**Background**

People who leave a cat or small dog at home want to find it, watch it, talk to it and play with it from a phone. A fixed camera loses the pet as soon as it goes behind the furniture. We need a tracked pet camera robot that patrols one floor of a home. It should look like a friendly little animal in black and white. We expect to sell 50,000 a year.

We mould plastics and rubber and assemble small electronics by hand. We have no two-colour press and no plastics welder.

**Goals**

- Driving over Wi-Fi, with a 1080p view ahead, a simple view behind for reversing, sound both ways and sight in the dark.
- From a standstill it can face any direction and look from level to 40° up.
- For play, a red dot of light on the floor, anywhere from 0.3 to 0.8 m ahead, from a source under 1 mW.
- At least 0.12 m/s on hard floor and short carpet, and over thresholds of 5 mm.
- 5 hours on a charge at an average of 3 W from a 3.7 V lithium-ion supply. A full charge takes 8 hours at most.
- It wakes from standby when an animal moves nearby.
- Factory cost of 30 US dollars at most, battery included.

**Constraints**

- At most 150 mm long, 140 mm wide and 140 mm high, to pass under furniture. At most 650 g.
- Charging by USB-C at 5 V, 2 A. Plug bodies measure up to 12.35 x 6.5 mm.
- Recordings on a microSD card (15 x 11 x 1 mm) that the owner can change.
- Every hard outer part that a child can grip withstands a pull of 50 N.
- Rooms of 5 to 30 °C, with dust and pet hair. Water dripping on the camera must not reach the battery.
- The battery is replaceable, but only with a tool.

The designer's answer:

### What the brief asks of the machine

I design for 570 g, which is 5.6 N on the floor, or 2.8 N a track. Three cases size the parts: turning on the spot, a threshold edge under one point of the track, and a 50 N pull by a child. Energy comes next: 5 h at 3 W is 15 Wh.

### Choosing the layout

| Question | Chosen | Alternative | Why it loses |
|---|---|---|---|
| Facing any direction | run the tracks against each other | a turning neck | a fourth drive and a large bearing, against the cost aim |
| Looking up | tilting camera drum | fixed wide lens | lamps and play dot would not follow the view |
| Energy | two 18650 cells, 5200 mAh | one cell of 2600 mAh | 2.6 Ah x 3.7 V / 3 W = 3.2 h |
| Cell position | side by side, low between the tracks | end to end | 2 x 65 = 130 mm leaves 20 mm of the permitted length for all else |
| Tilt drive | geared stepper that counts from a stop | brushed gearmotor | needs a position sensor |

The pack is 69 x 37 x 19 mm and sits between two fenders. The head stands above with the drum in front, the base board behind and an ear on each side. The left ear holds the speaker and the right one the microphone. The rear camera looks through the back wall.

### Tracks that turn the robot on the spot

The track centres are 74 mm apart and the axles 80 mm. With a friction of 0.8, turning takes 0.8 x 5.6 N x 0.08 m / 4 = 0.09 N m about the vertical. That is 1.2 N a track, or 0.018 N m at the wheel's working radius of 15 mm. Wheel friction and bending of the rubber bring it to an estimated 0.025 N m, still to be tested.

Each side has an N20 gearmotor rated at 0.03 N m, with its current limited to 0.06 N m. A track slips at about 0.8 x 2.8 N x 0.015 m = 0.034 N m, so it slips before the motor reaches its limit.

The motor lies on the wheel's axis and the wheel is a cup that reaches back over it. They overlap by 8.6 mm a side, which saves 17 mm of width. The 3 mm D shaft slides into the wheel. A 5 mm journal at the outer end runs in the fender, so the gearbox doesn't carry the track's pull alone.

Ten pockets at each end of the wheel drive two rows of 27 teeth. The land between the pockets guides the track, so the wheels need no flanges. One turn moves 94 mm of track, which at 100 rpm gives 0.157 m/s.

### Keeping the fender off a threshold

Round the axles the fender's skirts hang 2.2 mm above the floor, and there the wheels hold an edge off them. Fixed axles stretch the track by about 1%, an estimated 2.5 N a strand. Over a bare 80 mm span the band would resist an edge with only 4 x 2.5 x 2.2 / 80 = 0.3 N before a skirt at that height touched. Three road wheels a side, 17 mm apart, support the lower run.

A span of 23 mm remains between the outer road wheels and the axles. There the band gives about 1 N, and between the road wheels 1.3 N, which is less than the track's share of the weight, so a skirt at 2.2 mm would drag on a sharp edge. I keep the simple fixed axles and end the skirts 5.6 mm above the floor between the wheels, higher than a threshold.

Under a flat battery cover the screws' heads would hang at 3.3 mm, and the rear one could catch an edge in reverse. The cover therefore has a raised lug for each screw, which lifts the heads to 5.3 mm.

### A camera that tilts inside a helmet

The face is part of a ball of 42.5 mm radius about the tilt axis, so its 0.6 mm gap to the head stays constant. The range is 4° down to 46° up. At the top, the motion sensor's dome is about 0.4 mm from the window's edge.

The drum weighs about 50 g. Even if all of it sat at the face, it would ask 0.05 x 9.81 x 0.0425 = 0.021 N m, and the stepper gives 0.03. The stepper drives one side directly. On the other, a hollow 12 mm pivot runs in a saddle, and the harness passes through it.

The laser points 12° below the lens. With the camera level, the dot lies 70.6 mm / tan 12° = 0.33 m ahead. Tilting moves it from 0.24 to about 1 m. Above 8° of tilt the controller must switch it off, to spare eyes. The infrared sensor under the dome wakes the robot, and two flood LEDs light the dark.

### Two colours without a two-colour press

The head divides at the colour seam into a black cap and a white shell. Screws do the joining, since there is no welder, and they enter from below so that none shows. Each ear is held at two places: a screwed tongue below, and above it a tongue pinned by a 4 mm key of the cap. A 50 N pull on the ear's middle puts about 25 N on the key, or 2 MPa in shear. But the key hangs from the cap's roof and is pulled near its tip, so bending at its root governs, and I haven't worked that out yet.

### Pieces, materials and processes

At 50,000 a year every shell earns its mould.

| Pieces | Material | Process and what it asks |
|---|---|---|
| Head cap, head shell, ears | ABS | injection moulded; slides for ear openings, rear ports and tongue holes |
| Fenders, chassis, battery cover, motor cradles and covers, hub caps | ABS | injection moulded; drafted walls, and side slides for the fenders |
| Camera face, drum back, tilt bracket | ABS | injection moulded; slides for card port, pivot, hub and bracket feet |
| Reflectors | ABS | injection moulded, plated |
| Drive wheels, idlers, road wheels, pivot cap | acetal | injection moulded; slides well on steel and ABS |
| Tracks | natural rubber | moulded, parted in the middle plane; keeps its stretch |
| Port flap / microphone boot | TPE / silicone | moulded; undercuts strip off |
| Sensor dome / laser window, light guide | HDPE / acrylic | moulded in polished tools; HDPE passes infrared |
| Road wheel pins | stainless steel 304 | cut from wire, chamfered |
| Battery pad | foam | die-cut |
| Base, camera and LED boards | FR4 | etched, reflowed |

Motors, pack, lens, laser, speaker, microphone, rear camera, sockets, heat sinks, idler pins and screws are bought.

### Leads, heat and water

The pack's and motors' leads end in three in-line plugs that hang down to the mouth of the empty battery bay, where fingers can reach them. The camera board sheds about 1.4 W. At an estimated 0.03 W/K it runs some 47 K above the room. Processor and Wi-Fi module therefore carry heat sinks, and air leaves by ten slots in the head's back wall. Under the drum the bay has a closed roof that falls 1.2° to the front and leads drips away from the cells.

### Assembly and service

1. Build each track unit. The motor slides in while the track is slack, and the idler's pin goes in last and draws it taut.
2. Fill the camera face, close the drum and push it onto the stepper.
3. Fit base board, rear camera, drum and ears to the shell, then the cap.
4. Screw the chassis under the head, add the track units, join the plugs, and fit pack and cover.

For service, two screws free the battery. Each track unit then comes off by its plug and two more, which uncovers the screws of cap and ears.

### Check against the brief

| Target | Verdict |
|---|---|
| 150 x 140 x 140 mm | met: 128 x 120 x 120 |
| 650 g | to be weighed; designed for 570 g |
| 0.12 m/s | to be tested: 0.157 at the motor's rated speed, less on carpet |
| 5 mm threshold | to be tested; between the wheels the skirts end at 5.6 mm, the cover's screws at 5.3 mm and the cover at 5 mm, which leaves it no clearance: it must be thinned or raised |
| Any direction | to be tested: 0.025 N m needed, 0.03 rated |
| Level to 40° up | met: 46° |
| Dot at 0.3 to 0.8 m, under 1 mW | met: 0.24 to 1 m by tilting; module rated under 1 mW |
| 5 h at 3 W | 19.2 Wh / 3 W = 6.4 h before losses; to be tested |
| Charge in 8 h | 5.2 Ah / 0.8 A = 6.5 h plus the tail; to be tested |
| Video, sound, night sight, waking | provided, except the 1080p image sensor behind the lens, which isn't in the model yet and must be added; range to be tested |
| USB-C plug, microSD | met: 13 x 7.2 mm pocket; push-push socket under a flap |
| 50 N pull | not shown: bending of the ears' keys and the fenders' screwed lugs has to be calculated, then every outer part is to be tested |
| Drips; 5 to 30 °C rooms | to be tested; lithium-ion cells can usually be charged from 0 °C; board near 77 °C by estimate, too hot for commercial-grade chips (70 °C), so it needs larger heat sinks or parts rated higher |
| Dust and pet hair | missed: hair can wind round the wheels' pins and journals; dust can enter by the slots and the camera gap, to be tested |
| Battery only by tool | met: two screws |
| 30 dollars | not costed: parts, moulding and assembly must still be priced; served by no neck joint, no encoders and direct tilt drive |

Other weak spots: the tracks and the camera gap have no seals against hair, and only gear friction and shorted motor leads hold the robot on a slope. Since the brief's rooms have pet hair, the wheels' pins and journals must be guarded against it before release, and the camera gap tried in it. A closed collar round each hub's end would keep the wheels from going in from below, and felt rings would rub on motors that have only 0.03 - 0.025 = 0.005 N m to spare. A guard that avoids both has still to be worked out and tried in hair; the model doesn't have one yet.

design.py (build123d, millimetres) builds the pieces and their assembly, and ends with product, the parts list, where each made piece names the folder of its shop programs. Its other words: bodies: what moves as one, the first standing still; joins: how the copies of a body hold; joints: a tree, each at 0 in the pose drawn; stops: copies that meet at the end of a range; couples: gears, screws, belts and cables; rolls: how it runs on the floor; cables: drawn only; order: each copy with the way it comes from, and how far; show: about six seconds of the product at work; along: threaded on before the wire is fixed; yearly: how many are made in a year; spec: the ratings, loads, sizes and flows of such a product; drives: what moves each axis; tools: tool points with their payload. Part 1 of 3:

FILE: design.py
import functools
import math

from build123d import *

# A tracked pet camera robot. It looks along -y; its left side is +x.

# ---- Moulding and screws
DRAFT = 0.7  # degrees, on hidden walls, posts and bores
WALL = 2
PILOT, CLEAR, WELL, POST = 1.6, 2.3, 4.6, 4.4  # for thread-forming screws of 2: pilot, clearance hole, head's well, boss
SMALL_PILOT, SMALL_CLEAR, SMALL_POST = 1.35, 2, 3.8  # the same for screws of 1.7

# ---- Axes
AXLE_Y, AXLE_Z, TRACK_X = 40, 16.5, 37
TILT_Y, TILT_Z = -15, 66
TILT_DOWN, TILT_UP = 4, 46

# ---- Head: three tiers, called band, step and crest
HEAD_WALL, CREST_EXTRA, EDGE_R = 2.5, 0.5, 1.2  # the crest's wall is that much thicker
FLOOR_Z, FLOOR_T, SEAM_Z, SEAM_R = 35.4, 2.2, 60.7, 2.5
SEAM = [(-33.3, SEAM_Z), (-32.5, 69.5), (-29.8, 77.6), (-24, 83.7), (-14.8, 89), (-1.5, 92.6), (13.5, 94.9), (28, 97), (70, 100)]  # y, z: over the ears
BAND_PLAN = [(37.5, -62, 50), (41.7, -47, SEAM_Z), (44, -35, 70), (45.6, -20, 85), (46.4, -4, 92), (46, 12, 95), (44.3, 24, 97), (40.3, 34, 98), (32, 43, 98), (18, 47.4, 98), (0, 48.2, 98)]
STEP_PLAN = [(33.3, -62, SEAM_Z), (36.1, -52, SEAM_Z), (38.4, -42, SEAM_Z), (40.2, -25, 100), (41.4, -5, 105), (41.2, 10, 108), (39.8, 22, 110), (36, 32, 111), (28.5, 39, 112), (16, 42.6, 112), (0, 43.6, 112)]
CREST_PLAN = [(27, -64), (30.8, -54), (32, -42), (32.3, -20), (32, 10), (30, 25), (22, 34.7), (11.5, 38.8), (0, 40)]
CREST_LEVELS = [(54, 0.6, 3), (75, 0.3, 2.5), (92, -0.1, 2), (101, -0.8, 0.5), (108, -2.8, -3), (115, -7, -8.5), (123, -13, -15.5)]  # z, and how far its side and its back stand off that plan
# Side lines in the middle plane: y, z and how far the crown has dropped at CROWN_X
CROWN_X = 50
BAND_ROOF = [(-46.9, 55, 0), (-46.4, 66, 0), (-44, 76.5, 0), (-38.3, 85, 0), (-28.5, 93, 0), (-16, 98, 0), (-2, 101.2, 0), (13, 103.7, 0), (30, 106, 0), (58, 108.5, 0)]
STEP_ROOF = [(-53.3, 55, 2), (-52.8, 66, 2), (-51.6, 73, 2), (-48.7, 81, 2), (-42.5, 90, 2), (-31.8, 97.6, 2), (-19.5, 102.5, 2), (-6, 105.9, 2), (8, 108.8, 2), (22, 111.3, 2), (36, 113.2, 2), (58, 115, 2)]
CREST_X = 36
CREST_ROOF = [(-60.2, 55, 7.4), (-59.7, 65, 7.4), (-58.2, 74.4, 7.4), (-53.3, 87.4, 7.6), (-46.7, 96.7, 8), (-39.4, 103.3, 8.6), (-32.1, 107.8, 9.3), (-23.4, 111.2, 10), (-10, 114.5, 11), (7, 117.4, 11.4), (20, 119.1, 11.4), (34, 120, 11.4), (58, 120.5, 11.4)]
BAND_CHIN = [(-32, 28, 0), (-40.5, 40, 0), (-44.6, 48, 0), (-46.4, 56, 0), (-46.9, 67, 0)]
STEP_CHIN = [(-45.6, 28, 2), (-49.9, 39, 2), (-52, 48, 2), (-52.9, 56, 2), (-53.3, 67, 2)]
CREST_CHIN = [(-48, 30, 7.4), (-53.9, 38, 7.4), (-57.3, 44.5, 7.4), (-59.4, 52.5, 7.4), (-60.4, 67, 7.4)]
CHIN_PLATE = [(-44, 33.9, 35.2, 10), (-62, 28.3, 40.2, 7)]  # y, half width, lower edge, corner radius
WINDOW = [(41, 15.2, -9.6, 67.5, 4.5, 5.5), (50, 21.2, -21.4, 83, 7, 10)]  # on balls about the tilt axis: radius, half width, lower and upper angle, lower and upper corner
FACE_R, FACE_GAP = 42.5, 0.6
FENDER_GAP = 0.15
# Inside the head
TOWER_D = 7.6
CAP_POSTS = [(33, -35, 78), (-33, -35, 78), (32, 24, 97), (-32, 24, 97)]  # x, y, z where cap and tower meet
HEAD_SCREWS = [(14, 14), (-14, 14), (14, 38), (-14, 38)]
FENDER_SCREWS = [(16, 1), (16, 26), (-16, 1), (-16, 26)]
PEGS_Y, PEG_D, PEG_H = (-24, 13), 3, 1.9
WELL_X, WELL_Y = 19.3, -3  # the opening in the floor: half width, back edge
HATCH_X, FLOOR_HATCH, DECK_HATCH = 9.3, (1.5, 24), (12, 45)  # the leads' way down to the battery bay: half width, and from y to y in floor and deck
SADDLE_X, SADDLE_SPAN, PIVOT_D, PIVOT_BORE, PIVOT_PLAY = 22.4, 10, 12, 8, 0.25
BRACKET_X, BRACKET_FEET, FOOT_X, FOOT_Z, FOOT_T = -23, (-26, 12), -27.5, 58, 3
BASE_Z, BASE_T = 46.5, 1.6
BASE_BACK, BASE_GAP = 43.5, 0.6  # the base board's rear edge, and its room to the wall
BASE_OUTLINE = [(-19.5, 1), (26, 1), (26, 39), (13.5, BASE_BACK), (-13.5, BASE_BACK), (-26, 39), (-26, 17), (-19.5, 17)]
BASE_HOLES = [(22.5, 4.5), (-16, 6.8), (22.5, 35.5), (-22.5, 35.5)]
USB_X, USB_Y, SWITCH_X, SWITCH_Y, REAR_EYE_Z, REAR_EYE_D = 7, 41.3, -8, 41.1, 80, 8
USB_Z, SWITCH_Z, PORT_FLOOR_Y = BASE_Z + BASE_T + 1.6, BASE_Z + BASE_T + 2.2, 45.1
VENTS_X, VENT_W, VENT_H, VENT_Z = [11 + 3.5 * k for k in range(5)], 1.6, 16, 82  # in the back wall, on each side of the rear camera
HARNESS_D, GRIP_GAP, GRIP_AT = 2.8, 2.5, (31.5, 7.5, 66.5)  # the harness is pressed into a slit on each side of the pivot

# ---- Ears, about the x axis
EAR_Y, EAR_Z, EAR_R, EAR_X, EAR_WALL = 1, 65.7, 23.2, 42.6, 2.3
EAR_SHOULDER, EAR_TOP, EAR_LIP, DISH_X, DISH_R = (54.3, 21.9), (56.9, 19.2), (55.6, 16.6), 52, 14.9
GRILLE_R, GRILLE_TOP, GRILLE_HOLE, GRILLE_RINGS = 13.2, 60, 1, [(3.1, 5), (6.2, 10), (9.3, 16)]
FLUTES, FLUTE_D, FLUTE_FLOOR, EAR_RIBS = 24, 2.6, 22.2, 8
TONGUE_X, TONGUE_Z, TONGUE_T, TONGUE_END = 38.3, 46.8, 3.8, 35.6  # the ear's lower tongue, screwed from below
KEY_X, KEY_Z, KEY_D, KEY_TONGUE_W, KEY_TONGUE_T = 39.8, 85.6, 4, 9, 2.1  # its upper tongue, pinned by a key of the cap
SEAT_Y, SEAT_TOP = 22.3, 77  # ribs in the head on which the ear's rim bears
SPEAKER_D, SPEAKER_X = 28, DISH_X - EAR_WALL  # in the left ear
BOOT_X, BOOT_D, BOOT_L, MIC_DEPTH = 57.1, 8.2, 3.6, 1.4  # the microphone's boot in the right ear

# ---- Camera drum, about the tilt axis; places on the face are x, z
DRUM_X, DRUM_SPLIT, DRUM_FOOT = 18.5, -10, -36.7
DRUM_INNER_R, DRUM_INNER_DROP = 40.3, 0.45
BACK_CONE = [(40.6, -6.5), (14, 11)]  # radius, y
LENS_AT, LENS_D, LENS_DISH_D, LENS_DISH_Y = (0, -2.2), 10, 14.4, -41
DOME_AT, DOME_D, DOME_Y = (0, 13.4), 11.2, -36.9
LEDS_AT, REFLECTOR_D = [(10.7, 13.3), (-10.7, 13.3)], 7.2
LASER_AT, GUIDE_AT, SPOT_D, LASER_D = (-11.8, 4.6), (11.8, 4.6), 3.4, 6
FLAP_W, FLAP_FRONT, FLAP_BACK, FLAP_R, FLAP_T = 24.6, -23.6, -12, 2.5, 1.1
# Inside the drum
SPOT_SEAT_Y, FLANGE_Y, LED_BOARD_Y, LED_BOARD_T = -37.9, -35, -34, 1
LASER_DIP = 12  # degrees: the dot lies 0.33 m ahead with the camera level, 0.24 m at its lowest and 1 m at 8 up, above which the laser is switched off
DOME_WALL, DOME_SKIN, LENSLET_T, LENSLET_R, LENSLET_ANGLE, LENSLETS = 0.85, 0.45, 0.85, 4, 34, 6  # one lenslet ahead and a ring of six, of focal length 4.4
CARD_TOP, SOCKET_TOP, SOCKET_W, SOCKET_L = 36.2, 33.5, 13.8, 14.5  # the card stands 1.3 out of the finger dish; a push lets it spring 4 further
SLIT_W, SLIT_D, FINGER_DISH, FINGER_DISH_R = 11.5, 1.2, (0, -21.9, 42.2), 8
RESET_X, RESET_Y, RESET_D = 7.5, -21.2, 2  # the pin hole over the reset button; it and its twin take the flap's pegs
TETHER_AT, TETHER_D, TETHER_HOLE, BARB_D, BARB_Z = (9, -15.5), 2, 2.2, 3, 29  # the tether has 6 of slack
DRUM_VENTS = [(x, z) for x in (-9, 0, 9) for z in (18.5, -18)]
PROCESSOR_AT, PROCESSOR_T, WIFI_AT, WIFI_T, SINK_W, SINK_H = (0, 12.5), 0.9, (-2.2, 10), 1.8, 14, 7
LED_SCREWS, LED_RESTS = [(5.9, 5.6), (-5.9, 5.6)], [(10.5, -8), (-10.5, -8)]
CAMERA_Y, CAMERA_T = -20.5, 1.2
CAMERA_OUTLINE = [(-15.5, -21), (15.5, -21), (15.5, 24.5), (10.5, 24.5), (10.5, 32), (-10.5, 32), (-10.5, 24.5), (-15.5, 24.5)]
CAMERA_SCREWS = [(12.4, -16), (-12.4, -16), (12.4, 21.3), (-12.4, 21.3)]
HOLDER_SCREWS = [(10, LENS_AT[1]), (-10, LENS_AT[1])]
LED_OUTLINE = [(-14.8, -12), (14.8, -12), (14.8, 14), (10, 18.3), (-10, 18.3), (-14.8, 14), (-14.8, 8.5), (-8.4, 8.5), (-8.4, 1.9), (-14.8, 1.9)]  # its notch holds the laser's tail up
DRUM_SCREWS = [(13.4, 28), (-13.4, 28), (9, -28), (-9, -28)]
HUB_POCKET_X, HUB_D = -13, 8.6
HUB_PLAY, HUB_GRIP = 0.08, 0.02  # on the stepper's shaft: clear on its round, tight across its flats
STOP_R, STOP_T, STOP_AT, STOP_SPAN = 26, 3, -11.5, 9  # the stop lug: radius, thickness, degrees behind upright, degrees long
# Geared stepper 24BYJ48
STEPPER_D, STEPPER_L, STEPPER_OFFSET, STEPPER_TABS, STEPPER_TAB_T = 24, 19, 7, 31, 0.8
STEPPER_SHAFT, STEPPER_FLATS, STEPPER_SHAFT_L, STEPPER_FLATS_L, STEPPER_BOSS = 5, 3, 10, 6, 9

# ---- Fenders
HOOD_R, FENDER_IN, FENDER_OUT, HOOD_WALL = 24, 19, 55, 2.5
RING_R, PANEL_X, PANEL_TOP = 14.3, 53.2, 30.2
SKIRT_Z = 5.6  # between the wheels the skirts end higher than a threshold of 5
FRONT_DISH_R, REAR_DISH_R, DISH_MOUTH_R = 7.4, 8.6, 10.4
FIN = [(-14.5, 9.2), (-7.6, 19.5), (15.8, 19.5), (15.8, 9.2)]  # y, z
FIN_H = 1.9
BAY_X, BAY_FRONT, TUNNEL = 21, -28, (23, 51)  # the inner wall steps back beside the battery; room for the track
DECK_Z, DECK_T, LUG_Z = 31, 2.3, FLOOR_Z - WALL  # the lugs lie under the head, with room to drop off its pegs
PIN_D, PIN_L, ROAD_PIN_L = 3, 32, 31
SEAT_RIB_X, SEAT_FLOOR_X, JOURNAL_D = 13.5, 52.2, 5  # ribs in the tunnel, from its middle, with seats for the road wheels' pins and the drive wheel's journal

# ---- Tracks and wheels, about the x axis
TRACK_W, TRACK_IN_R, TRACK_OUT_R, PAD_W, PAD_L, PAD_CROWN = 24, 14.2, 15.6, 22, 6.4, 0.35
TRACK_TEETH, WHEEL_TEETH, TOOTH_H = 27, 10, 1.8  # two rows of teeth, which drive and guide
LANE_W, LANE_PLAY = 10, 0.25  # every wheel runs on the smooth lane between the rows, with so much play to each
TRACK_SPAN = 2 * AXLE_Y - 1.2  # as moulded; the axles stretch it 1 %, to about 2.5 N a strand
TRACK_PITCH = 2 * (2 * AXLE_Y) / (TRACK_TEETH - WHEEL_TEETH)
RIM_IN_R, WHEEL_HUB_D = 11, 6.6
ROAD_R, ROAD_YS = 7.5, (-17, 0, 17)  # three road wheels a side bear on the track's lower run
ROAD_Z = AXLE_Z - TRACK_IN_R + ROAD_R
HUB_END = 13.9  # the idler's hub ends 0.3 from each wall
BARREL_R, BARREL_END, BARREL_WALL, BARREL_SCREW_R = 11.8, 4.4, 1.8, 8.6
# Gearmotor N20
MOTOR_X, MOTOR_W, MOTOR_H, MOTOR_GEARS, MOTOR_CAN = 33.6, 12, 10, 9, 15
MOTOR_SHAFT, MOTOR_FLAT, MOTOR_SHAFT_L, MOTOR_SCREWS = 3, 2.5, 10, 9
CRADLE_WALL, CRADLE_FLOOR, CRADLE_FLANGE = 1.2, 1.5, 1.8

# ---- Chassis and battery
NOSE_Y, NOSE_Z, NOSE_X = -47.4, 28.7, 18.8
CHASSIS_X, CHASSIS_FRONT, CHASSIS_BACK, CHASSIS_Z, CHASSIS_WALL = 20.8, -27.8, 47.4, 7, 1.6
COVER_SCREWS = [(0, CHASSIS_FRONT - 2.6), (0, CHASSIS_BACK + 2.6)]
TRAY_Z, TRAY_T, TRAY_BACK, TRAY_FALL = 27.5, 1.2, -5, 1.2  # the bay's roof under the drum; it falls so many degrees to the front, where spills run off
LEAD_X, PACK_STOP_X = 15.5, 5.5  # the motors' leads run in the bay's lower corners, the pack's between two ribs
PACK_L, PACK_W, PACK_H, PACK_Y = 69, 37, 19, 8.7  # two 18650 cells side by side, with their leads at the back
FOAM_W, FOAM_L, FOAM_T, FOAM_Y = 18, 41, 4, 18.5  # its front lies under the deck, its back under the plugs
LINK_Y, BATTERY_LINK, MOTOR_LINK, MOTOR_LINK_X = 31, (10, 16, 5.8), (3.6, 12, 4.4), 7.2  # in-line plugs in the deck's hatch: width, length, height

X, Y, Z = Vector(1, 0, 0), Vector(0, 1, 0), Vector(0, 0, 1)
TILT_AT = Vector(0, TILT_Y, TILT_Z)
CUT, KEEP = Mode.SUBTRACT, Mode.INTERSECT
FOOT, HANG = (Align.CENTER, Align.CENTER, Align.MIN), (Align.CENTER, Align.CENTER, Align.MAX)


# ---- Shapes that many pieces use
def slope(degrees):
    return math.tan(math.radians(degrees))


def peg(at, along, d, length, draft=DRAFT):
    """A round post or hole of diameter d at its start, which narrows by the draft."""
    plane = Plane(Vector(at), z_dir=along)
    return Solid.make_cone(d / 2, d / 2 - length * slope(draft), length, plane) if draft else Solid.make_cylinder(d / 2, length, plane)


def pilot(at, along, d=PILOT, depth=7):
    """A screw's pilot hole with its lead-in; it has the size d at 2 below its mouth."""
    return turned([(d / 2 + 0.3, -0.1), *[(d / 2 + (2 - h) * slope(DRAFT), h) for h in (0.2, depth)]], at, along)


def turned(rows, at=(0, 0, 0), along=Z):
    """A solid of revolution from rows of radius and height."""
    points = [(0, 0, rows[0][1]), *[(r, 0, h) for r, h in rows], (0, 0, rows[-1][1])]
    return Plane(Vector(at), z_dir=along).location * Solid.revolve(Face(Wire.make_polygon(points)), 360, Axis.Z)


def block(x0, x1, y0, y1, z0, z1):
    return Solid.make_box(abs(x1 - x0), abs(y1 - y0), abs(z1 - z0), Plane((min(x0, x1), min(y0, y1), min(z0, z1))))


def pad(at, along, across, width, depth, length, radius=0, draft=DRAFT):
    """A rib, pad or pocket: width (along across) by depth at its start, which narrows by the draft."""
    wires = []
    for h in (0, length):
        less = h * slope(draft)
        wire = Wire.make_rect(width - 2 * less, depth - 2 * less)
        wire = wire.fillet_2d(radius - less, wire.vertices()) if radius else wire
        wires.append(Plane(Vector(at) + along * h, x_dir=across, z_dir=along).location * wire)
    return Solid.make_loft(wires, ruled=True)


def ball(radius, at=(0, 0, 0)):
    return Solid.make_sphere(radius, Plane(Vector(at), x_dir=Y, z_dir=X))


def knots(line):
    run = [0]
    for a, b in zip(line, line[1:]):
        run.append(run[-1] + math.dist(a[:2], b[:2]))
    return run


def normals(line):
    """Unit vectors to the right of a flat curve, at its points."""
    points = [Vector(*p[:2]) for p in line]
    curve = Edge.make_spline(points, parameters=knots(line))
    return [Vector(t.Y, -t.X) for t in map(curve.tangent_at, points)]


def shut(points, spacing, corners=()):
    """A spline through the points, closed by straight lines over the corners."""
    points = [Vector(p) for p in points]
    ends = [points[-1], *map(Vector, corners), points[0]]
    return Wire([Edge.make_spline(points, parameters=knots(spacing)), *(Edge.make_line(a, b) for a, b in zip(ends, ends[1:]))])


def both_sides(plan):
    return [*plan, *[(-p[0], *p[1:]) for p in plan[-2::-1]]]


# ---- Head
def tier_walls(plan, lean, wall, z0, z1):
    """The upright walls of a tier; they lean outward by so many degrees as they rise."""
    plan = both_sides(plan)
    ways = normals(plan)
    return Solid.make_loft([shut([Vector(x, y, h) + n * (slope(lean) * (h - z) - wall) for (x, y, z), n in zip(plan, ways)], plan) for h in (z0, z1)], ruled=True)


def tier_roof(line, wall, corners, half=CROWN_X):
    """All that lies under or behind a crowned side line."""
    ways = normals(line)
    return Solid.make_loft([shut([(side * half, y + n.X * (wall + drop * abs(side)), z + n.Y * (wall + drop * abs(side))) for (y, z, drop), n in zip(line, ways)], line, [(side * half, *c) for c in corners]) for side in (-1, 0, 1)])


def crest_walls(wall):
    """The crest's walls, upright in front and leaning in ever more toward the top."""
    half, back, wires = CREST_PLAN[2][0], CREST_PLAN[-1][1], []
    for z, side, rear in CREST_LEVELS:
        inset = wall * (1.2 if z > 105 else 1)
        plan = [(x * (half + side - inset) / half, y + (rear - inset) * min(max((y + 20) / (back - 10), 0), 1), z) for x, y in CREST_PLAN]
        wires.append(shut(both_sides(plan), both_sides(CREST_PLAN)))
    return Solid.make_loft(wires)


def tier(walls, roof, radius, front=False):
    """A tier is what lies within its walls and under its roof; the edge where they meet is rounded."""
    solid = (walls & roof).solid()
    if not radius:
        return solid
    boxes = [(e, e.bounding_box()) for e in solid.edges()]
    rim = [e for e, b in boxes if b.size.Z > 20 and (b.max.Y < -30 and b.max.Z < 70 if front else b.size.Y > 30)]
    return solid.fillet(radius, rim)


@functools.cache
def helmet(wall=0):
    """The cap's outside or, with a wall, the room in it."""
    low, radius = 50 - wall, 0 if wall else EDGE_R
    band = tier(tier_walls(BAND_PLAN, -1, wall, low, 125), tier_roof(BAND_ROOF, wall, [(58, low + 1), (-30, low + 1)]), radius)
    step = tier(tier_walls(STEP_PLAN, -1.5, wall, low, 125), tier_roof(STEP_ROOF, wall, [(58, low + 2), (-30, low + 2)]), radius)
    crest = tier(crest_walls(wall), tier_roof(CREST_ROOF, wall and wall + CREST_EXTRA, [(58, low + 3), (-30, low + 3)], CREST_X), radius)
    return band.fuse(step, crest)


@functools.cache
def jaw(wall=0):
    """The head shell's outside or, with a wall, the room in it; floor and seam are cut later."""
    low, radius = 31, 0 if wall else EDGE_R
    band = tier(tier_walls(BAND_PLAN, 2, wall, low, 103 + wall), tier_roof(BAND_CHIN, wall, [(-35, 110), (60, 110), (60, 25)]), radius, True)
    step = tier(tier_walls([(x, y, SEAM_Z) for x, y, _ in STEP_PLAN], 1, wall, low + 1, 64 + wall / 2), tier_roof(STEP_CHIN, wall, [(-36, 67), (-28, 25)]), radius, True)
    plate = [Plane.XZ.offset(-y) * Pos(0, 70) * Wire.make_rect(2 * (half - wall), 2 * (70 - z - wall)) for y, half, z, _ in CHIN_PLATE]
    plate = Solid.make_loft([w.fillet_2d(row[3] - wall, w.vertices()) for w, row in zip(plate, CHIN_PLATE)], ruled=True)
    crest = tier(plate, tier_roof(CREST_CHIN, wall and wall + CREST_EXTRA, [(-40, 67), (-36, 30)], CREST_X), 0)
    if not wall:
        crest = crest.fillet(EDGE_R, [e for e in crest.edges() if e.bounding_box().max.Y < -45.5 and e.bounding_box().min.Z < 60])
    return band.fuse(step, crest)


def below_seam(lift=0):
    """All that lies on the white side of the seam."""
    arch = [Vector(-70, y - lift, z + lift) for y, z in SEAM]
    face = Face(shut(arch, SEAM, [(-70, arch[-1].Y, 0), (-70, -80, 0), (-70, -80, SEAM_Z + lift)]))
    face = face.fillet_2d(SEAM_R + lift, [v for v in face.vertices() if (Vector(v) - arch[0]).length < 0.01])
    return Solid.extrude(face, X * 140)


def on_ball(x, angle, radius):
    """The point at x and so many degrees above straight ahead, on a ball about the tilt axis."""
    r = math.sqrt(radius**2 - x**2)
    return TILT_AT + Vector(x, -r * math.cos(math.radians(angle)), r * math.sin(math.radians(angle)))


def window():
    """The bevelled opening for the camera's face."""
    rings, bulge = [], 1 - math.sqrt(0.5)
    for radius, half, low, high, r0, r1 in WINDOW:
        a0, a1 = (math.degrees(r / radius) * 1.1 for r in (r0, r1))
        side = [(half, low + a0 + (high - a1 - low - a0) * k / 4) for k in range(5)]
        rim = [(0, low), (half - r0, low), (half - r0 * bulge, low + a0 * bulge), *side, (half - r1 * bulge, high - a1 * bulge), (half - r1, high - 0.3), (0, high)]
        points = [on_ball(x, a, radius) for x, a in both_sides(rim)[:-1]]
        rings.append(points[1:] + points[:2])
    out = on_ball(0, 30, 1) - TILT_AT
    inner, outer = ([TILT_AT + out * far + (p - TILT_AT - out * (p - TILT_AT).dot(out)) * size for p in ring] for ring, far, size in zip(rings, (15, 60), (0.6, 1.05)))
    corners = (0, 2, 6, 8, 10, 12, 16, 18, 20)
    return Solid.make_loft([Wire([Edge.make_spline(ring[i : j + 1], parameters=list(range(j - i + 1))) for i, j in zip(corners, corners[1:])]) for ring in (inner, *rings, outer)], ruled=True)


def hood(radius, x0, x1, edge=0):
    """The fender's crown above the axles: a barrel with ball ends, between two upright planes."""
    with BuildSketch(Plane.XZ) as section:
        with Locations((TRACK_X, 0)):
            Circle(radius)
        with Locations((x0, 0)):
            Rectangle(x1 - x0, 2 * radius, align=(Align.MIN, Align.MIN), mode=KEEP)
        if edge:
            fillet([v for v in section.vertices() if v.Y > 5], edge)
    face = section.sketch.face()
    front, back = Pos(0, -AXLE_Y, AXLE_Z), Pos(0, AXLE_Y, AXLE_Z)
    return Solid.extrude(front * face, Y * 2 * AXLE_Y).fuse(front * Solid.revolve(face, 90, Axis.X), back * Solid.revolve(Rot(-90, 0, 0) * face, 90, Axis.X))


def under_floor(rise):
    """All that lies under the head's floor, which arches over both fenders."""
    arch = hood(HOOD_R + FENDER_GAP + rise, FENDER_IN - 3, FENDER_OUT + 3)
    return block(-70, 70, -80, 80, 0, FLOOR_Z + rise).fuse(arch, arch.mirror(Plane.YZ))


def drum_well(grow=0):
    """Where the drum dips through the head's floor."""
    return (ball(FACE_R + FACE_GAP + grow, TILT_AT) & block(-WELL_X - grow, WELL_X + grow, -70, WELL_Y + grow, 20, 62)).solid()


def hatch(span, grow=0):
    """The leads' way through the head's floor or the chassis' deck"""
    return pad((0, sum(span) / 2, DECK_Z - 4), Z, X, 2 * (HATCH_X + grow), span[1] - span[0] + 2 * grow, 12, 2 + grow, 0)


def ear_key(side):
    """A peg with a gusset; as the cap goes on, it drops through the ear's upper tongue"""
    tip, foot = KEY_Z - 1.6, EAR_Z + EAR_R + 0.4
    key = turned([(KEY_D / 2 - 0.9, tip), (KEY_D / 2 - 0.02, tip + 1.2), (KEY_D / 2 + 0.2, 106)], (side * KEY_X, EAR_Y, 0))
    gusset = pad((side * (KEY_X + 1.8), EAR_Y, foot), Z, X, 3.6, 1.8, 14, 0, -0.55)
    return [key, gusset]


def make_head_cap():
    posts = [peg((x, y, z), Z, POST, 25, -DRAFT) for x, y, z in CAP_POSTS]
    keys = [solid & helmet(HEAD_WALL / 2) for side in (1, -1) for solid in ear_key(side)]
    with BuildPart() as cap:
        add(helmet())
        add(helmet(HEAD_WALL).fuse(ball(FACE_R + FACE_GAP, TILT_AT)).cut(*posts), mode=CUT)
        add(below_seam(), mode=CUT)
        add(window(), mode=CUT)
        add(keys)
        add([pilot(at, Z, depth=9) for at in CAP_POSTS], mode=CUT)
    return cap.part


def shell_posts():
    """Posts on the head's floor that take a screw from above: x, y and the height of their top"""
    posts = [(x, y, BASE_Z) for x, y in BASE_HOLES]
    return posts + [(SADDLE_X, TILT_Y + side * SADDLE_SPAN, TILT_Z) for side in (1, -1)] + [(FOOT_X, y, FOOT_Z) for y in BRACKET_FEET]


def ear_towers():
    return [(side * TONGUE_X, EAR_Y, TONGUE_Z - 0.1) for side in (1, -1)]


def shell_wells(grow=0):
    """Holes from below: the towers' wells, the cores of the tall posts, the pilots of the chassis and fender screws"""
    wells = [peg((x, y, z - WALL + grow), -Z, WELL + 2 * grow, z - 30, -DRAFT) for x, y, z in CAP_POSTS + ear_towers()]
    wells += [peg((x, y, z - 7.5 + grow), -Z, 2 + 2 * grow, z - 35, -DRAFT) for x, y, z in shell_posts() if z > 50]
    return wells + [pilot((x, y, FLOOR_Z), Z, PILOT + 2 * grow, 7 + grow) for x, y in HEAD_SCREWS + FENDER_SCREWS]


def back_ports():
    """Openings in the back wall for the USB-C plug, whose overmould is 12.35 x 6.5 at most, the switch and the rear camera"""
    ports = [pad((USB_X, 42.5, USB_Z), Y, X, 9.4, 3.7, 9, 1.7, 0), pad((SWITCH_X, 42.5, SWITCH_Z), Y, X, 5, 2.5, 9, 0.6, 0)]
    ports += [pad((USB_X, PORT_FLOOR_Y, USB_Z), Y, X, 13, 7.2, 9, 1, -2), pad((SWITCH_X, PORT_FLOOR_Y, SWITCH_Z), Y, X, 11, 7.2, 9, 3, -2)]
    return ports + [peg((0, 43, REAR_EYE_Z), Y, REAR_EYE_D + 0.25, 9, 0)]


def back_vents():
    """Air comes in round the drum's foot and leaves here"""
    return [pad((side * x, 40, VENT_Z), Y, X, VENT_W, VENT_H, 12, VENT_W / 2 - 0.1, -0.55) for x in VENTS_X for side in (1, -1)]


def board_relief(grow=0):
    """A flat in the back wall, behind the base board's edge"""
    return pad((0, BASE_BACK + BASE_GAP - 1, BASE_Z - 1.5 - grow), Z, X, 30 + 2 * grow, 2 + 2 * grow, 30, 0, -0.55)


def harness_fork():
    """Grips the harness between its loop at the pivot and its plug"""
    top = Vector(GRIP_AT) + Z * 3.5
    slit = pad(Vector(GRIP_AT) - Z * 1.8, Z, X, GRIP_GAP, 6, 6, 0, -0.55)
    return pad(top, -Z, X, 7, 1.5, top.Z - 30, 0, -0.55).cut(slit, pad(top - Z * 0.6, Z, X, GRIP_GAP, 6, 1, 0, -45))


def ear_hole(side, start=EAR_X - 3):
    return peg((side * start, EAR_Y, EAR_Z), X * side, 2 * EAR_R + 0.3, 20, 0)


def ear_seat(side):
    """Three ribs behind an ear's rim; they take a squeeze or a knock off its tongue"""
    ribs = [pad((side * (EAR_X + 0.4), EAR_Y + way * SEAT_Y, SEAT_TOP), -Z, X, 8, 1.3, SEAT_TOP - FLOOR_Z, 0, -0.55) for way in (1, -1)]
    ribs += [pad((side * (EAR_X + 1.3), EAR_Y, TONGUE_Z - 1.4), -Z, X, 5, 1.6, 8, 0, -0.55)]
    return [(rib & jaw(HEAD_WALL / 2)).solid().cut(ear_hole(side, EAR_X)) for rib in ribs]


def make_head_shell():
    inside = [peg((x, y, z + 1), -Z, TOWER_D, z - 30, -DRAFT) for x, y, z in CAP_POSTS]
    inside += [peg((x, y, z), -Z, POST, z - 30, -1) for x, y, z in shell_posts()]
    inside += [peg(at, -Z, TOWER_D, 12, -DRAFT) for at in ear_towers()]
    inside += [peg((x, y, FLOOR_Z + 8.3), -Z, POST, 12, -1) for x, y in HEAD_SCREWS + FENDER_SCREWS]
    inside += [pad((SADDLE_X, TILT_Y, TILT_Z), -Z, X, WALL, 2 * SADDLE_SPAN, 35, 0, -0.55), *ear_seat(1), *ear_seat(-1), harness_fork()]
    with BuildPart() as shell:
        add(jaw())
        add(under_floor(0), mode=CUT)
        add(jaw(HEAD_WALL).cut(under_floor(FLOOR_T)), mode=CUT)
        add(below_seam(), mode=KEEP)
        add(window(), mode=CUT)
        add([drum_well(), hatch(FLOOR_HATCH), board_relief(), ear_hole(1), ear_hole(-1)], mode=CUT)
        sunk = under_floor(FLOOR_T / 2)
        add([post.cut(sunk) for post in inside])
        add(shell_wells(), mode=CUT)
        add([turned([(CLEAR / 2, -3), (CLEAR / 2, 0), (POST / 2 + 0.1, 0), (POST / 2 + 0.15, 0.6), (POST / 2 + 0.6, 1.1)], at) for at in CAP_POSTS], mode=CUT)
        add([pilot(at, -Z, depth=5.5) for at in shell_posts()], mode=CUT)
        add([peg(at, -Z, CLEAR, 2 * WALL, 0) for at in ear_towers()], mode=CUT)
        add(peg(TILT_AT + X * (SADDLE_X - 3), X, PIVOT_D + PIVOT_PLAY, 6, 0), mode=CUT)
        add([turned([(PEG_D / 2 - 0.4, -PEG_H), (PEG_D / 2 - 0.03, 0.5 - PEG_H), (PEG_D / 2, 1)], (side * TRACK_X, y, AXLE_Z + HOOD_R)) for side in (1, -1) for y in PEGS_Y])
        add(back_ports() + back_vents(), mode=CUT)
    return shell.part


def ear_room(wall):
    """The hollow of an ear."""
    dish, ridge = DISH_X - wall, EAR_TOP[0] - wall
    with BuildPart() as room:
        with BuildSketch():
            with BuildLine():
                Polyline((dish, GRILLE_R - wall * 0.6), (dish, DISH_R + wall * 0.75), (ridge, EAR_TOP[1] - 3 + wall), (ridge, EAR_SHOULDER[1] - wall - 0.4), (EAR_X + 4, EAR_R - wall - 0.1), (EAR_X - 1, EAR_R - wall + 0.1), (EAR_X - 1, 0), (GRILLE_TOP - wall, 0))
                TangentArc((GRILLE_TOP - wall, 0), (dish, GRILLE_R - wall * 0.6), tangent=(0, 1))
            make_face()
        revolve(axis=Axis.X)
    return room.part


def make_ear():
    reach = EAR_TOP[0] - TONGUE_END
    more = 2 * reach * slope(0.55)
    tongues = [pad((EAR_TOP[0], 0, z - EAR_Z + t / 2), -X, Y, w + more, t + more, reach, 0, 0.55) for z, w, t in ((TONGUE_Z, POST, TONGUE_T), (KEY_Z, KEY_TONGUE_W, KEY_TONGUE_T))]
    with BuildPart() as ear:
        with BuildSketch():
            with BuildLine():
                Polyline((GRILLE_TOP, 0), (EAR_X, 0), (EAR_X, EAR_R), (EAR_X + 4, EAR_R - 0.1))
                side = TangentArc((EAR_X + 4, EAR_R - 0.1), EAR_SHOULDER, tangent=(1, -0.06))
                shoulder = TangentArc(EAR_SHOULDER, EAR_TOP, tangent=side % 1)
                TangentArc(EAR_TOP, EAR_LIP, tangent=shoulder % 1)
                Polyline(EAR_LIP, (DISH_X, DISH_R), (DISH_X, GRILLE_R))
                TangentArc((GRILLE_TOP, 0), (DISH_X, GRILLE_R), tangent=(0, 1))
            make_face()
        revolve(axis=Axis.X)
        rib = pad((DISH_X - 0.5, 0, 13.3), X, Y, 2.8, 7, 4.2, 1.35, 7)
        rib = rib.fillet(0.8, rib.edges().group_by(Axis.X)[-1])
        add([Rot(360 / EAR_RIBS * k, 0, 0) * rib for k in range(EAR_RIBS)])
        mouth = (BOOT_X - BOOT_L, 0, 0)
        collar = peg(mouth, X, BOOT_D + 2.2, 6, -DRAFT).cut(peg(mouth, X, BOOT_D - 0.4, 6))  # grips the microphone's boot
        add(ear_room(EAR_WALL).cut(collar), mode=CUT)
        add([Rot(360 / FLUTES * (k + 0.5), 0, 0) * peg((EAR_X - 1, 0, FLUTE_FLOOR + FLUTE_D / 2), X, FLUTE_D, 15, -0.6) for k in range(FLUTES)], mode=CUT)
        add([tongue & ear_room(EAR_WALL - 0.5).fuse(block(0, EAR_X + 1, -EAR_R, EAR_R, -EAR_R, EAR_R)) for tongue in tongues])
        add([pilot((TONGUE_X, 0, TONGUE_Z - EAR_Z), Z, depth=5), peg((KEY_X, 0, KEY_Z - EAR_Z - 0.5), Z, KEY_D + 0.3, 4, 0)], mode=CUT)
        with BuildSketch(Plane.YZ.offset(DISH_X - 1)):
            Circle(GRILLE_HOLE / 2)
            for radius, count in GRILLE_RINGS:
                with PolarLocations(radius, count, start_angle=90):
                    Circle(GRILLE_HOLE / 2)
        extrude(amount=10, taper=-1, mode=CUT)
        with BuildSketch(Plane.YZ.offset(SPEAKER_X + 0.5)):  # ring that centres the speaker
            Circle(SPEAKER_D / 2 + 2.4)
            Circle(SPEAKER_D / 2 + 0.15, mode=CUT)
        extrude(amount=-2)
    return ear.part


def stop_arc(first, last):
    """The line, in y and z from the tilt axis, that the stop lug sweeps as the camera tilts up from one angle to another."""
    angles = [math.radians(STOP_AT + a) for a in (first - STOP_SPAN / 2, (first + last) / 2, last + STOP_SPAN / 2)]
    return Edge.make_three_point_arc(*[(STOP_R * math.sin(a), STOP_R * math.cos(a)) for a in angles])


def make_tilt_bracket():
    tabs = [(STEPPER_OFFSET, side * STEPPER_TABS / 2) for side in (1, -1)]
    feet = [(y - TILT_Y, FOOT_Z + FOOT_T / 2 - TILT_Z) for y in BRACKET_FEET]
    play = 0.3  # of the stop lug, on each side of its slot
    shorter = math.degrees(play / STOP_R)
    with BuildPart() as bracket:
        with BuildSketch(Plane.YZ.offset(BRACKET_X)):
            Polygon((-15, -11), (4, -19.5), (10, -19.5), (31, -9.5), (31, -4), (21, 23), (12, 29.5), (0, 31.5), (-15, 28), align=None)
            fillet(vertices(), 2)
            Circle(STEPPER_BOSS / 2 + 0.15, mode=CUT)
            SlotArc(stop_arc(shorter - TILT_DOWN, TILT_UP - shorter), STOP_T + 2 * play, mode=CUT)
        extrude(amount=WALL)
        add([peg((BRACKET_X + WALL, *at), X, POST, 2.2, 1) for at in tabs])
        add([peg((BRACKET_X, *at), X, PILOT, 5, 0) for at in tabs], mode=CUT)
        reach = BRACKET_X - FOOT_X
        add([pad((BRACKET_X, *at), -X, Y, 7, FOOT_T + 2 * reach * slope(0.6), reach + 2.7, 0, 0.6) for at in feet])
        add([peg((FOOT_X, y, z - FOOT_T), Z, CLEAR, 2 * FOOT_T, 0) for y, z in feet], mode=CUT)
    return bracket.part


def make_pivot_cap():
    with BuildPart() as cap:
        with BuildSketch():
            SlotCenterToCenter(2 * SADDLE_SPAN, POST + 0.2, rotation=90)
        extrude(amount=PIVOT_D / 2 + 3, taper=1)
        with BuildSketch(Plane.YZ):
            Circle(PIVOT_D / 2 + 1.8)
            Rectangle(3 * SADDLE_SPAN, 2 * WALL)
            Circle((PIVOT_D + PIVOT_PLAY) / 2, mode=CUT)
        extrude(amount=5, both=True, mode=KEEP)
        with Locations((0, SADDLE_SPAN), (0, -SADDLE_SPAN)):
            Cylinder(CLEAR / 2, 10, mode=CUT)
    return cap.part


# ---- Camera drum
def ahead(at, y):
    return Vector(at[0], y, at[1])


def cheeks(way, wall=0):
    """The space between the drum's flat sides and over its flat foot, drafted from the split line."""
    return pad((0, DRUM_SPLIT - way.Y, DRUM_FOOT + 50), way, X, 2 * (DRUM_X - wall), 2 * (50 - wall), 40)


def face_room(grow=0):
    return (ball(DRUM_INNER_R + grow, (0, 0, -DRUM_INNER_DROP)) & cheeks(-Y, WALL - grow)).solid()


def flap_outline(grow=0):
    return pad((0, (FLAP_FRONT + FLAP_BACK) / 2, 27), Z, X, FLAP_W + 2 * grow, FLAP_BACK - FLAP_FRONT + 2 * grow, 40, FLAP_R + grow, 0)


def card_port():
    """The flap's recess; in it a dish for finger and nail, the slit that leads the card into its socket, and holes for the flap's pegs and tether"""
    slit = pad((0, CAMERA_Y + CAMERA_T + 0.75, SOCKET_TOP - 0.5), Z, X, SLIT_W, SLIT_D - 0.15, 10, 0.3, -4)
    holes = [peg((side * RESET_X, RESET_Y, 31), Z, RESET_D, 10, 0) for side in (1, -1)] + [peg((*TETHER_AT, 34), Z, TETHER_HOLE, 8, 0)]
    return [flap_outline(0.15).cut(ball(FACE_R - FLAP_T)), finger_dish(), slit, *holes]


def finger_dish(grow=0):
    return (ball(FINGER_DISH_R + grow, FINGER_DISH) & flap_outline(grow - 0.5)).solid()


def laser_place():
    """The laser's nose and the way in which it points."""
    dip = math.radians(LASER_DIP)
    return ahead(LASER_AT, SPOT_SEAT_Y + 1.6), Vector(0, -math.cos(dip), -math.sin(dip))


def laser_trough(grow=0):
    nose, way = laser_place()
    return peg(nose, -way, LASER_D + 0.1 + grow, 6, 0)


def make_camera_face():
    inside = [peg(ahead(at, FLANGE_Y), -Y, d, 8, -1) for at, d in [(DOME_AT, DOME_D + 2.6), *[(at, REFLECTOR_D + 2.4) for at in LEDS_AT]]]  # collars
    inside += [peg(ahead(LENS_AT, -39), -Y, LENS_DISH_D + 3, 4, -1)]
    inside += [pad(ahead((side * 13.6, LASER_AT[1]), LED_BOARD_Y), -Y, X, 12, 8.6, 8, 4, -1) for side in (1, -1)]
    inside += [peg(ahead(at, LED_BOARD_Y), -Y, SMALL_POST, 8, -1) for at in LED_SCREWS] + [peg(ahead(at, LED_BOARD_Y), -Y, 2.4, 8, -1) for at in LED_RESTS]
    inside += [peg(ahead(at, CAMERA_Y), -Y, SMALL_POST, 20, -1) for at in CAMERA_SCREWS]
    inside += [peg(ahead(at, DRUM_SPLIT + 1), -Y, POST - 0.2, 24, -1) for at in DRUM_SCREWS]
    inside += [pad(ahead((x * 1.17, z), DRUM_SPLIT), -Y, X, 3.5, 2.4, 24, 0, -0.55) for x, z in DRUM_SCREWS[:2]]
    inside += [ball(FINGER_DISH_R + 1.1, FINGER_DISH).cut(pad((0, CAMERA_Y + CAMERA_T - 0.3, SOCKET_TOP - 4.8), Y, X, 30, 10, 12, 0, -0.55))]  # the dish's wall
    with BuildPart() as face:
        add(ball(FACE_R))
        add(cheeks(-Y), mode=KEEP)
        split(bisect_by=Plane.XZ.offset(-DRUM_SPLIT))
        add(face_room().cut(*inside), mode=CUT)
        add([peg(ahead(at, DRUM_SPLIT + 0.8), -Y, POST - 0.6, 1, 0) for at in DRUM_SCREWS])  # spigots
        add(peg(ahead(LENS_AT, LENS_DISH_Y), -Y, LENS_DISH_D, 3, -5), mode=CUT)
        for at, d in [(LENS_AT, LENS_D + 0.4), (DOME_AT, DOME_D + 0.2), *[(at, REFLECTOR_D + 0.2) for at in LEDS_AT], (LASER_AT, SPOT_D + 0.2), (GUIDE_AT, SPOT_D + 0.2)]:
            add(peg(ahead(at, -30), -Y, d, 15, 0), mode=CUT)
        add([peg(ahead(at, FLANGE_Y), Y, REFLECTOR_D + 1.5, 4, -1) for at in LEDS_AT], mode=CUT)
        add([peg(ahead(at, SPOT_SEAT_Y), Y, LASER_D + 0.2, 6, -DRAFT) for at in (LASER_AT, GUIDE_AT)], mode=CUT)
        add(laser_trough(), mode=CUT)
        add([pilot(ahead(at, LED_BOARD_Y), -Y, SMALL_PILOT, 4.7) for at in LED_SCREWS], mode=CUT)
        add([pilot(ahead(at, CAMERA_Y), -Y, SMALL_PILOT, 7) for at in CAMERA_SCREWS], mode=CUT)
        add([pilot(ahead(at, DRUM_SPLIT + 0.8), -Y, depth=11) for at in DRUM_SCREWS], mode=CUT)
        add(card_port(), mode=CUT)
    return face.part


def hub_pocket(grow=0):
    """The dent in the right cheek in which the hub stands."""
    return Solid.make_loft([Wire.make_polygon([(x, y, side * half) for x, y, half, side in ((inner, front, near, 1), (inner, front, near, -1), (inner + 0.4, 16, near + 0.4, -1), (inner + 0.4, 16, near + 0.4, 1))]) for inner, front, near in ((HUB_POCKET_X + grow, -6.3 - grow, 6.3 + grow), (-DRUM_X - 4, -6.5 - grow, 6.5 + grow))], ruled=True)


def back_body(wall=0):
    """The drum back's outside or, with a wall, the room in it."""
    (r0, y0), (r1, y1) = BACK_CONE
    rim = math.sqrt(FACE_R**2 - DRUM_SPLIT**2)
    cone = turned([(rim - wall + 0.2 * bool(wall), DRUM_SPLIT - bool(wall)), (r0 - wall, y0 - wall * 0.55), (r1 - wall * 0.3, y1 - wall)], along=Y)
    return (cone & cheeks(Y, wall)).solid().cut(hub_pocket(wall))


def harness_slot():
    """Opens the pivot's bore to the split line, so that the harness is laid in with its plugs on; the loaded lower half stays whole."""
    return pad((DRUM_X - 3, DRUM_SPLIT / 2 - 1, 0), X, Y, 2 - DRUM_SPLIT, HARNESS_D + 0.4, 12, 0, -DRAFT)


def make_drum_back():
    tubes = [peg(ahead(at, DRUM_SPLIT), Y, WELL + 2.4, 20, -1) for at in DRUM_SCREWS]
    tubes += [pad((11, -3, up * (GRIP_GAP / 2 + 0.9)), Y, X, 3, 1.7, 14, 0.6, -0.55) for up in (1, -1)]  # jaws that grip the harness
    with BuildPart() as back:
        add(back_body())
        add(back_body(WALL).cut(*tubes), mode=CUT)
        add([peg(ahead(at, DRUM_SPLIT + 2.5), Y, WELL, 16, -DRAFT) for at in DRUM_SCREWS], mode=CUT)
        add([turned([(POST / 2, -0.1), (POST / 2 - 0.2, 0.2), (POST / 2 - 0.2, 0.8), (CLEAR / 2, 0.8), (CLEAR / 2, 3)], ahead(at, DRUM_SPLIT), Y) for at in DRUM_SCREWS], mode=CUT)
        shoulder = SADDLE_X - POST / 2 - 0.4
        add(turned([(PIVOT_D / 2 + 1, DRUM_X - 1), (PIVOT_D / 2 + 1, shoulder), (PIVOT_D / 2, shoulder), (PIVOT_D / 2 - 0.05, SADDLE_X + 2.6), (PIVOT_D / 2 - 0.5, SADDLE_X + 3)], along=X))
        add([peg((DRUM_X - 3, 0, 0), X, PIVOT_BORE, 12, -DRAFT), harness_slot()], mode=CUT)
        add([pad(ahead(at, -2), Y, X, 6.6, 9.6, 14, 1.5, -DRAFT) for at in DRUM_VENTS], mode=CUT)
        hub_end = BRACKET_X + WALL + 0.3
        add(peg((HUB_POCKET_X + 0.5, 0, 0), -X, HUB_D, HUB_POCKET_X + 0.5 - hub_end))
        flats, bore = BRACKET_X + STEPPER_SHAFT_L - STEPPER_FLATS_L, (STEPPER_SHAFT + HUB_PLAY) / 2
        add(turned([(STEPPER_SHAFT / 2 + 0.5, hub_end - 0.1), (bore, hub_end + 0.4), (bore, flats)], along=X), mode=CUT)
        with BuildSketch(Plane.YZ.offset(flats)):  # socket for the 24BYJ48's two-flat shaft, pushed on by hand; the flats drive, and the saddle keeps the hub on
            Circle(bore)
            Rectangle(STEPPER_FLATS - HUB_GRIP, STEPPER_SHAFT + 1, mode=KEEP)
        extrude(amount=STEPPER_FLATS_L + 0.4, mode=CUT)
        with BuildSketch(Plane.YZ.offset(0.5 - DRUM_X)):
            SlotArc(stop_arc(0, 0), STOP_T)
        extrude(amount=BRACKET_X + DRUM_X, taper=0.55)
    return back.part

def make_port_flap():
    pegs = [peg((side * RESET_X, RESET_Y, 30), Z, RESET_D + 0.15, 10, 0) for side in (1, -1)]  # about 4 N each
    lip = block(-6, 6, CAMERA_Y + 0.3, CAMERA_Y + CAMERA_T - 0.1, 30, 40) & finger_dish()  # closes the dish between notch and card
    with BuildPart() as flap:
        add(ball(FACE_R))
        add(flap_outline(), mode=KEEP)
        add(ball(FACE_R - FLAP_T).cut(lip, *[p.cut(ball(FACE_R - FLAP_T - 1.1)) for p in pegs]), mode=CUT)
        add(turned([(0.5, BARB_Z - 4.5), (TETHER_D / 2, BARB_Z - 2), (BARB_D / 2, BARB_Z - 0.4), (BARB_D / 2, BARB_Z), (TETHER_D / 2, BARB_Z), (TETHER_D / 2, 37.9)], (*TETHER_AT, 0)))  # tether
        with BuildSketch(Plane.XY.offset(30)):
            with Locations((0.4, -21.8)):
                Ellipse(4.8, 0.9)  # notch through which a nail reaches under the flap
        extrude(amount=15, mode=CUT)
        with BuildPart(mode=Mode.PRIVATE) as marks:
            with BuildSketch(Plane.XY.offset(30)):
                with Locations((-3, -17.6)):
                    Ellipse(6, 1.9)  # thumb dent
                with Locations((8.4, -19)):
                    Circle(2)  # ring that marks the reset button under the flap, with its tail
                    Polygon((-0.9, 1.3), (0.9, 1.3), (2.2, 4.8), (-1.2, 4.8), align=None)
                    Circle(1.3, mode=CUT)
            extrude(amount=15)
            add(ball(FACE_R - 0.4), mode=CUT)
        add(marks.part, mode=CUT)
    return flap.part


def make_sensor_dome():
    outer, height = DOME_D / 2, LED_BOARD_Y - DOME_Y
    inner, far = outer - DOME_WALL, outer - LENSLET_T + LENSLET_R
    middle = height + DOME_WALL - DOME_SKIN  # the hollow stands higher than the outside, so that the wall thins toward the top
    ways = [Rotation()] + [Rot(0, 0, 360 / LENSLETS * k) * Rot(0, LENSLET_ANGLE, 0) for k in range(LENSLETS)]
    with BuildPart(mode=Mode.PRIVATE) as room:
        with BuildSketch(Plane.XZ):
            with BuildLine():
                Polyline((0, middle + inner), (0, 0), (inner + 0.05, 0), (inner, middle))
                RadiusArc((inner, middle), (0, middle + inner), -inner)
            make_face()
        revolve(axis=Axis.Z)
        add([Pos(0, 0, height) * way * ball(LENSLET_R, Z * far) for way in ways], mode=CUT)  # each lenslet images one zone on the sensor's element
    with BuildPart() as dome:
        with BuildSketch(Plane.XZ):
            with BuildLine():
                Polyline((0, height + outer), (0, 0), (outer + 0.7, 0), (outer + 0.7, 1), (outer + 0.03, 1), (outer, height))
                RadiusArc((outer, height), (0, height + outer), -outer)
            make_face()
        revolve(axis=Axis.Z)
        add(room.part, mode=CUT)
    return dome.part


def make_reflector():
    outer, throat = REFLECTOR_D / 2, 1.95
    with BuildPart() as cup:
        with BuildSketch(Plane.XZ):
            with BuildLine():
                Polyline((throat, 0.9), (2.6, 0.9), (2.6, 0), (outer + 0.6, 0), (outer + 0.6, 1), (outer, 1), (outer - 0.03, 3.1), (outer - 0.95, 3.1))
                TangentArc((outer - 0.95, 3.1), (throat, 1.8), tangent=(-0.1, -1))
                Line((throat, 1.8), (throat, 0.9))
            make_face()
        revolve(axis=Axis.Z)
    return cup.part


def make_spot_window():
    with BuildPart() as spot:
        Cylinder(LASER_D / 2 - 0.05, 1, align=HANG)  # flange
        Cylinder(SPOT_D / 2, 2.3, align=FOOT)
        chamfer(spot.edges().sort_by(Axis.Z)[-1], 0.15)
    return spot.part


def make_microphone_boot():
    with BuildPart() as boot:
        Cylinder(BOOT_D / 2, BOOT_L, align=HANG)
        chamfer(boot.edges().sort_by(Axis.Z)[-1], 0.3)
        back = -MIC_DEPTH - 1.5
        add(turned([(1.8, -MIC_DEPTH), (1.8, back), (1.5, back), (1.5, back - 0.4), (1.7, -BOOT_L)]), mode=CUT)  # socket for the 4015 capsule, with a lip behind it
        CounterBoreHole(1.2, BOOT_D / 2 - 0.8, 0.6)
    return boot.part


# ---- Fenders, tracks and chassis
def tunnel(grow=0):
    """The room for track and wheels in a fender, open to the floor."""
    radius = HOOD_R - HOOD_WALL + grow
    room = hood(radius, TUNNEL[0] - 2, TUNNEL[1] + 2).fuse(block(TUNNEL[0] - 2, TUNNEL[1] + 2, -70, 70, -5, AXLE_Z))
    top = AXLE_Z + HOOD_R
    return (room & pad((TRACK_X, 0, top), -Z, X, TUNNEL[1] - TUNNEL[0] - 0.1 + 2 * grow, 150, top + 5, 0, -0.55)).solid()


def motor_sleeve(grow):
    """The outside of the motor cradle's sleeve, grown by so much."""
    size = 0.6 + 2 * (CRADLE_WALL + grow)
    return pad((FENDER_IN - 0.5, 0, 0), X, Y, MOTOR_W + size, MOTOR_H + size, MOTOR_X + CRADLE_FLOOR - FENDER_IN + 0.5, 1.5 + grow, 0.55)


def ring_bevel(x, way, end):
    """Thins a ring's rim to one wall on the track's side, where it shows under the hood's lip."""
    axle = Vector(x, end * AXLE_Y, AXLE_Z)
    bevel = peg(axle - way, way, 2 * RING_R + 2, WALL + 1, 0).cut(turned([(RING_R - 3, -1.5), (RING_R - 0.7, WALL)], axle, way))
    return bevel & block(0, 60, end * AXLE_Y, end * 70, 0, AXLE_Z)


def seat_ribs():
    """Flat ribs up the tunnel's walls; they lengthen the seats of the road wheels' pins and the drive wheel's journal"""
    low = AXLE_Z - RING_R + 1
    ribs = [pad((TRACK_X + way * (SEAT_RIB_X + 0.85), y, low), Z, X, 1.5, 6, 33, 0, -0.55) for y in ROAD_YS for way in (1, -1)]
    return ribs + [pad((TRACK_X + SEAT_RIB_X + 0.85, -AXLE_Y, low + 1), Z, X, 1.5, JOURNAL_D + 4, 32, 0, -0.55)]


def journal_slot(grow=0):
    """The drive wheel's outer bearing: its journal slides up this slot into a half-round seat, which takes the load and the track's pull"""
    radius = JOURNAL_D / 2 + 0.1 + grow
    with BuildPart(mode=Mode.PRIVATE) as slot:
        with BuildSketch(Plane.YZ.offset(TRACK_X + SEAT_RIB_X - 1)):
            with Locations((-AXLE_Y, AXLE_Z)):
                Circle(radius)
                Polygon((-radius, 0), (-radius - 0.6, -AXLE_Z), (radius + 0.6, -AXLE_Z), (radius, 0), align=None)
        extrude(amount=5)
        split(bisect_by=Plane((SEAT_FLOOR_X + 0.2 + grow, 0, AXLE_Z), z_dir=(1, 0, slope(0.55))), keep=Keep.BOTTOM)
    return slot.part.solid()


def road_pin_holes():
    return [turned([(PIN_D / 2 + 0.4, -0.1), (PIN_D / 2, 0.3), (PIN_D / 2, SEAT_FLOOR_X - BAY_X)], (BAY_X, y, ROAD_Z), X) for y in ROAD_YS]


def fender(side):
    ribs = [rib & tunnel(0.5) for rib in seat_ribs()]
    front, rear = Vector(0, -AXLE_Y, AXLE_Z), Vector(0, AXLE_Y, AXLE_Z)
    with BuildPart() as body:
        add(hood(HOOD_R, FENDER_IN, FENDER_OUT, 1.3))
        with BuildSketch(Plane.YZ.offset(FENDER_IN)):
            with Locations((0, AXLE_Z)):
                SlotCenterToCenter(2 * AXLE_Y, 2 * RING_R)
        extrude(amount=FENDER_OUT - FENDER_IN)
        fillet([e for e in body.edges() if e.bounding_box().size.X < 0.01 and e.bounding_box().min.Z < AXLE_Z - 5], 0.6)
        add(tunnel(), mode=CUT)
        add([ring_bevel(TUNNEL[0], -X, -1), ring_bevel(TUNNEL[1], X, -1), ring_bevel(TUNNEL[1], X, 1)], mode=CUT)
        with BuildSketch(Plane.YZ.offset(PANEL_X)):  # the sunk panel between the rings
            Rectangle(2 * AXLE_Y, PANEL_TOP, align=(Align.CENTER, Align.MIN))
            with Locations((-AXLE_Y, AXLE_Z), (AXLE_Y, AXLE_Z)):
                Circle(RING_R + 0.15, mode=CUT)
                Rectangle(4, 3 * RING_R, mode=CUT)
            with Locations((0, PANEL_TOP)):
                Rectangle(2 * AXLE_Y, 7, mode=CUT)
                RectangleRounded(2 * AXLE_Y - 16.6, 12, 0.6, align=(Align.CENTER, Align.MAX))
            with Locations((-AXLE_Y, AXLE_Z), (AXLE_Y, AXLE_Z)):
                Circle(RING_R + 0.15, mode=CUT)
        extrude(amount=3, mode=CUT)
        with BuildPart(mode=Mode.PRIVATE) as fin:
            with BuildSketch(Plane.YZ.offset(PANEL_X - 0.2)) as foot:
                Polygon(*FIN[::-1], align=None)
                fillet(foot.vertices().sort_by(Axis.X)[1], 4)
            with BuildSketch(Plane.YZ.offset(PANEL_X + FIN_H)) as tip:
                Polygon(*[(y + dy, z + dz) for (y, z), (dy, dz) in zip(FIN, [(3.2, 0.7), (2.4, -0.7), (0, -0.7), (0, 0.7)])][::-1], align=None)
                fillet(tip.vertices().sort_by(Axis.X)[1], 2.5)
            loft(ruled=True)
            split(bisect_by=Plane((PANEL_X, FIN[2][0] - 0.3, 0), z_dir=(FIN[2][0] - FIN[0][0] - 3, FIN_H - 0.1, 0)), keep=Keep.BOTTOM)
        add(fin.part)
        add(turned([(FRONT_DISH_R, PANEL_X + 0.3), (FRONT_DISH_R + 1, FENDER_OUT - 0.5), (DISH_MOUTH_R, FENDER_OUT + 0.02)], front, X), mode=CUT)
        add(turned([(REAR_DISH_R, PANEL_X), (REAR_DISH_R + 0.05, FENDER_OUT - 0.8), (DISH_MOUTH_R + 0.5, FENDER_OUT + 0.02)], rear, X), mode=CUT)
        add(block(FENDER_IN - 1, BAY_X, BAY_FRONT, 70, 0, 40), mode=CUT)
        add(Pos(front) * (motor_sleeve(0.1) & block(0, TRACK_X - 10, -20, 20, -20, 20)), mode=CUT)
        add([pilot(front + Vector(FENDER_IN, 0, up * BARREL_SCREW_R), X, depth=5) for up in (1, -1)], mode=CUT)
        add(peg(rear + X * (BAY_X - 1), X, PIN_D, 36, 0), mode=CUT)
        add(ribs)
        add([journal_slot(), *road_pin_holes()], mode=CUT)
        with BuildSketch(Plane.YZ.offset(FENDER_IN - 1)):  # lifts the skirts between the wheels; round the axles the wheels hold an edge off
            Rectangle(2 * AXLE_Y, SKIRT_Z, align=(Align.CENTER, Align.MIN))
            with Locations((-AXLE_Y, AXLE_Z), (AXLE_Y, AXLE_Z)):
                Circle(RING_R + 0.5, mode=CUT)
        extrude(amount=FENDER_OUT - FENDER_IN + 2, mode=CUT)
        root = TUNNEL[0] - 0.4 - FENDER_SCREWS[0][0]
        with BuildSketch(Plane.XY.offset(LUG_Z)):
            with Locations(*FENDER_SCREWS[:2]):
                Circle(3)
                Polygon((0, -3), (root, -8), (root, 8), (0, 3), align=None)
                Circle(CLEAR / 2, mode=CUT)
        extrude(amount=WALL)
        add([peg((TRACK_X, y, FLOOR_Z), Z, PEG_D + 0.4, 9, 0) for y in PEGS_Y], mode=CUT)
        if side < 0:
            mirror(about=Plane.YZ, mode=Mode.REPLACE)
    return body.part


def make_left_fender():
    return fender(1)


def make_right_fender():
    return fender(-1)


def make_hub_cap():
    radius = REAR_DISH_R - 0.15
    with BuildPart() as cap:
        Cylinder(radius, 1.5, align=FOOT)
        fillet(cap.edges().sort_by(Axis.Z)[-1], 0.5)
        with Locations((0, 0, 1.6)):
            Torus(4.9, 0.35, mode=CUT)
    return cap.part


def track_places():
    """Where the track's teeth and pads stand; each place's z points away from the wheels."""
    radius, places = WHEEL_TEETH * TRACK_PITCH / math.tau, []
    half_round = TRACK_SPAN + math.pi * radius
    for k in range(TRACK_TEETH):
        half, run = divmod(TRACK_SPAN / 2 + 2 * half_round * k / TRACK_TEETH, half_round)
        turn = math.degrees(max(run - TRACK_SPAN, 0) / radius)
        places.append(Rot(180 * half, 0, 0) * Pos(0, min(run, TRACK_SPAN) - TRACK_SPAN / 2, 0) * Rot(180 + turn, 0, 0))
    return places
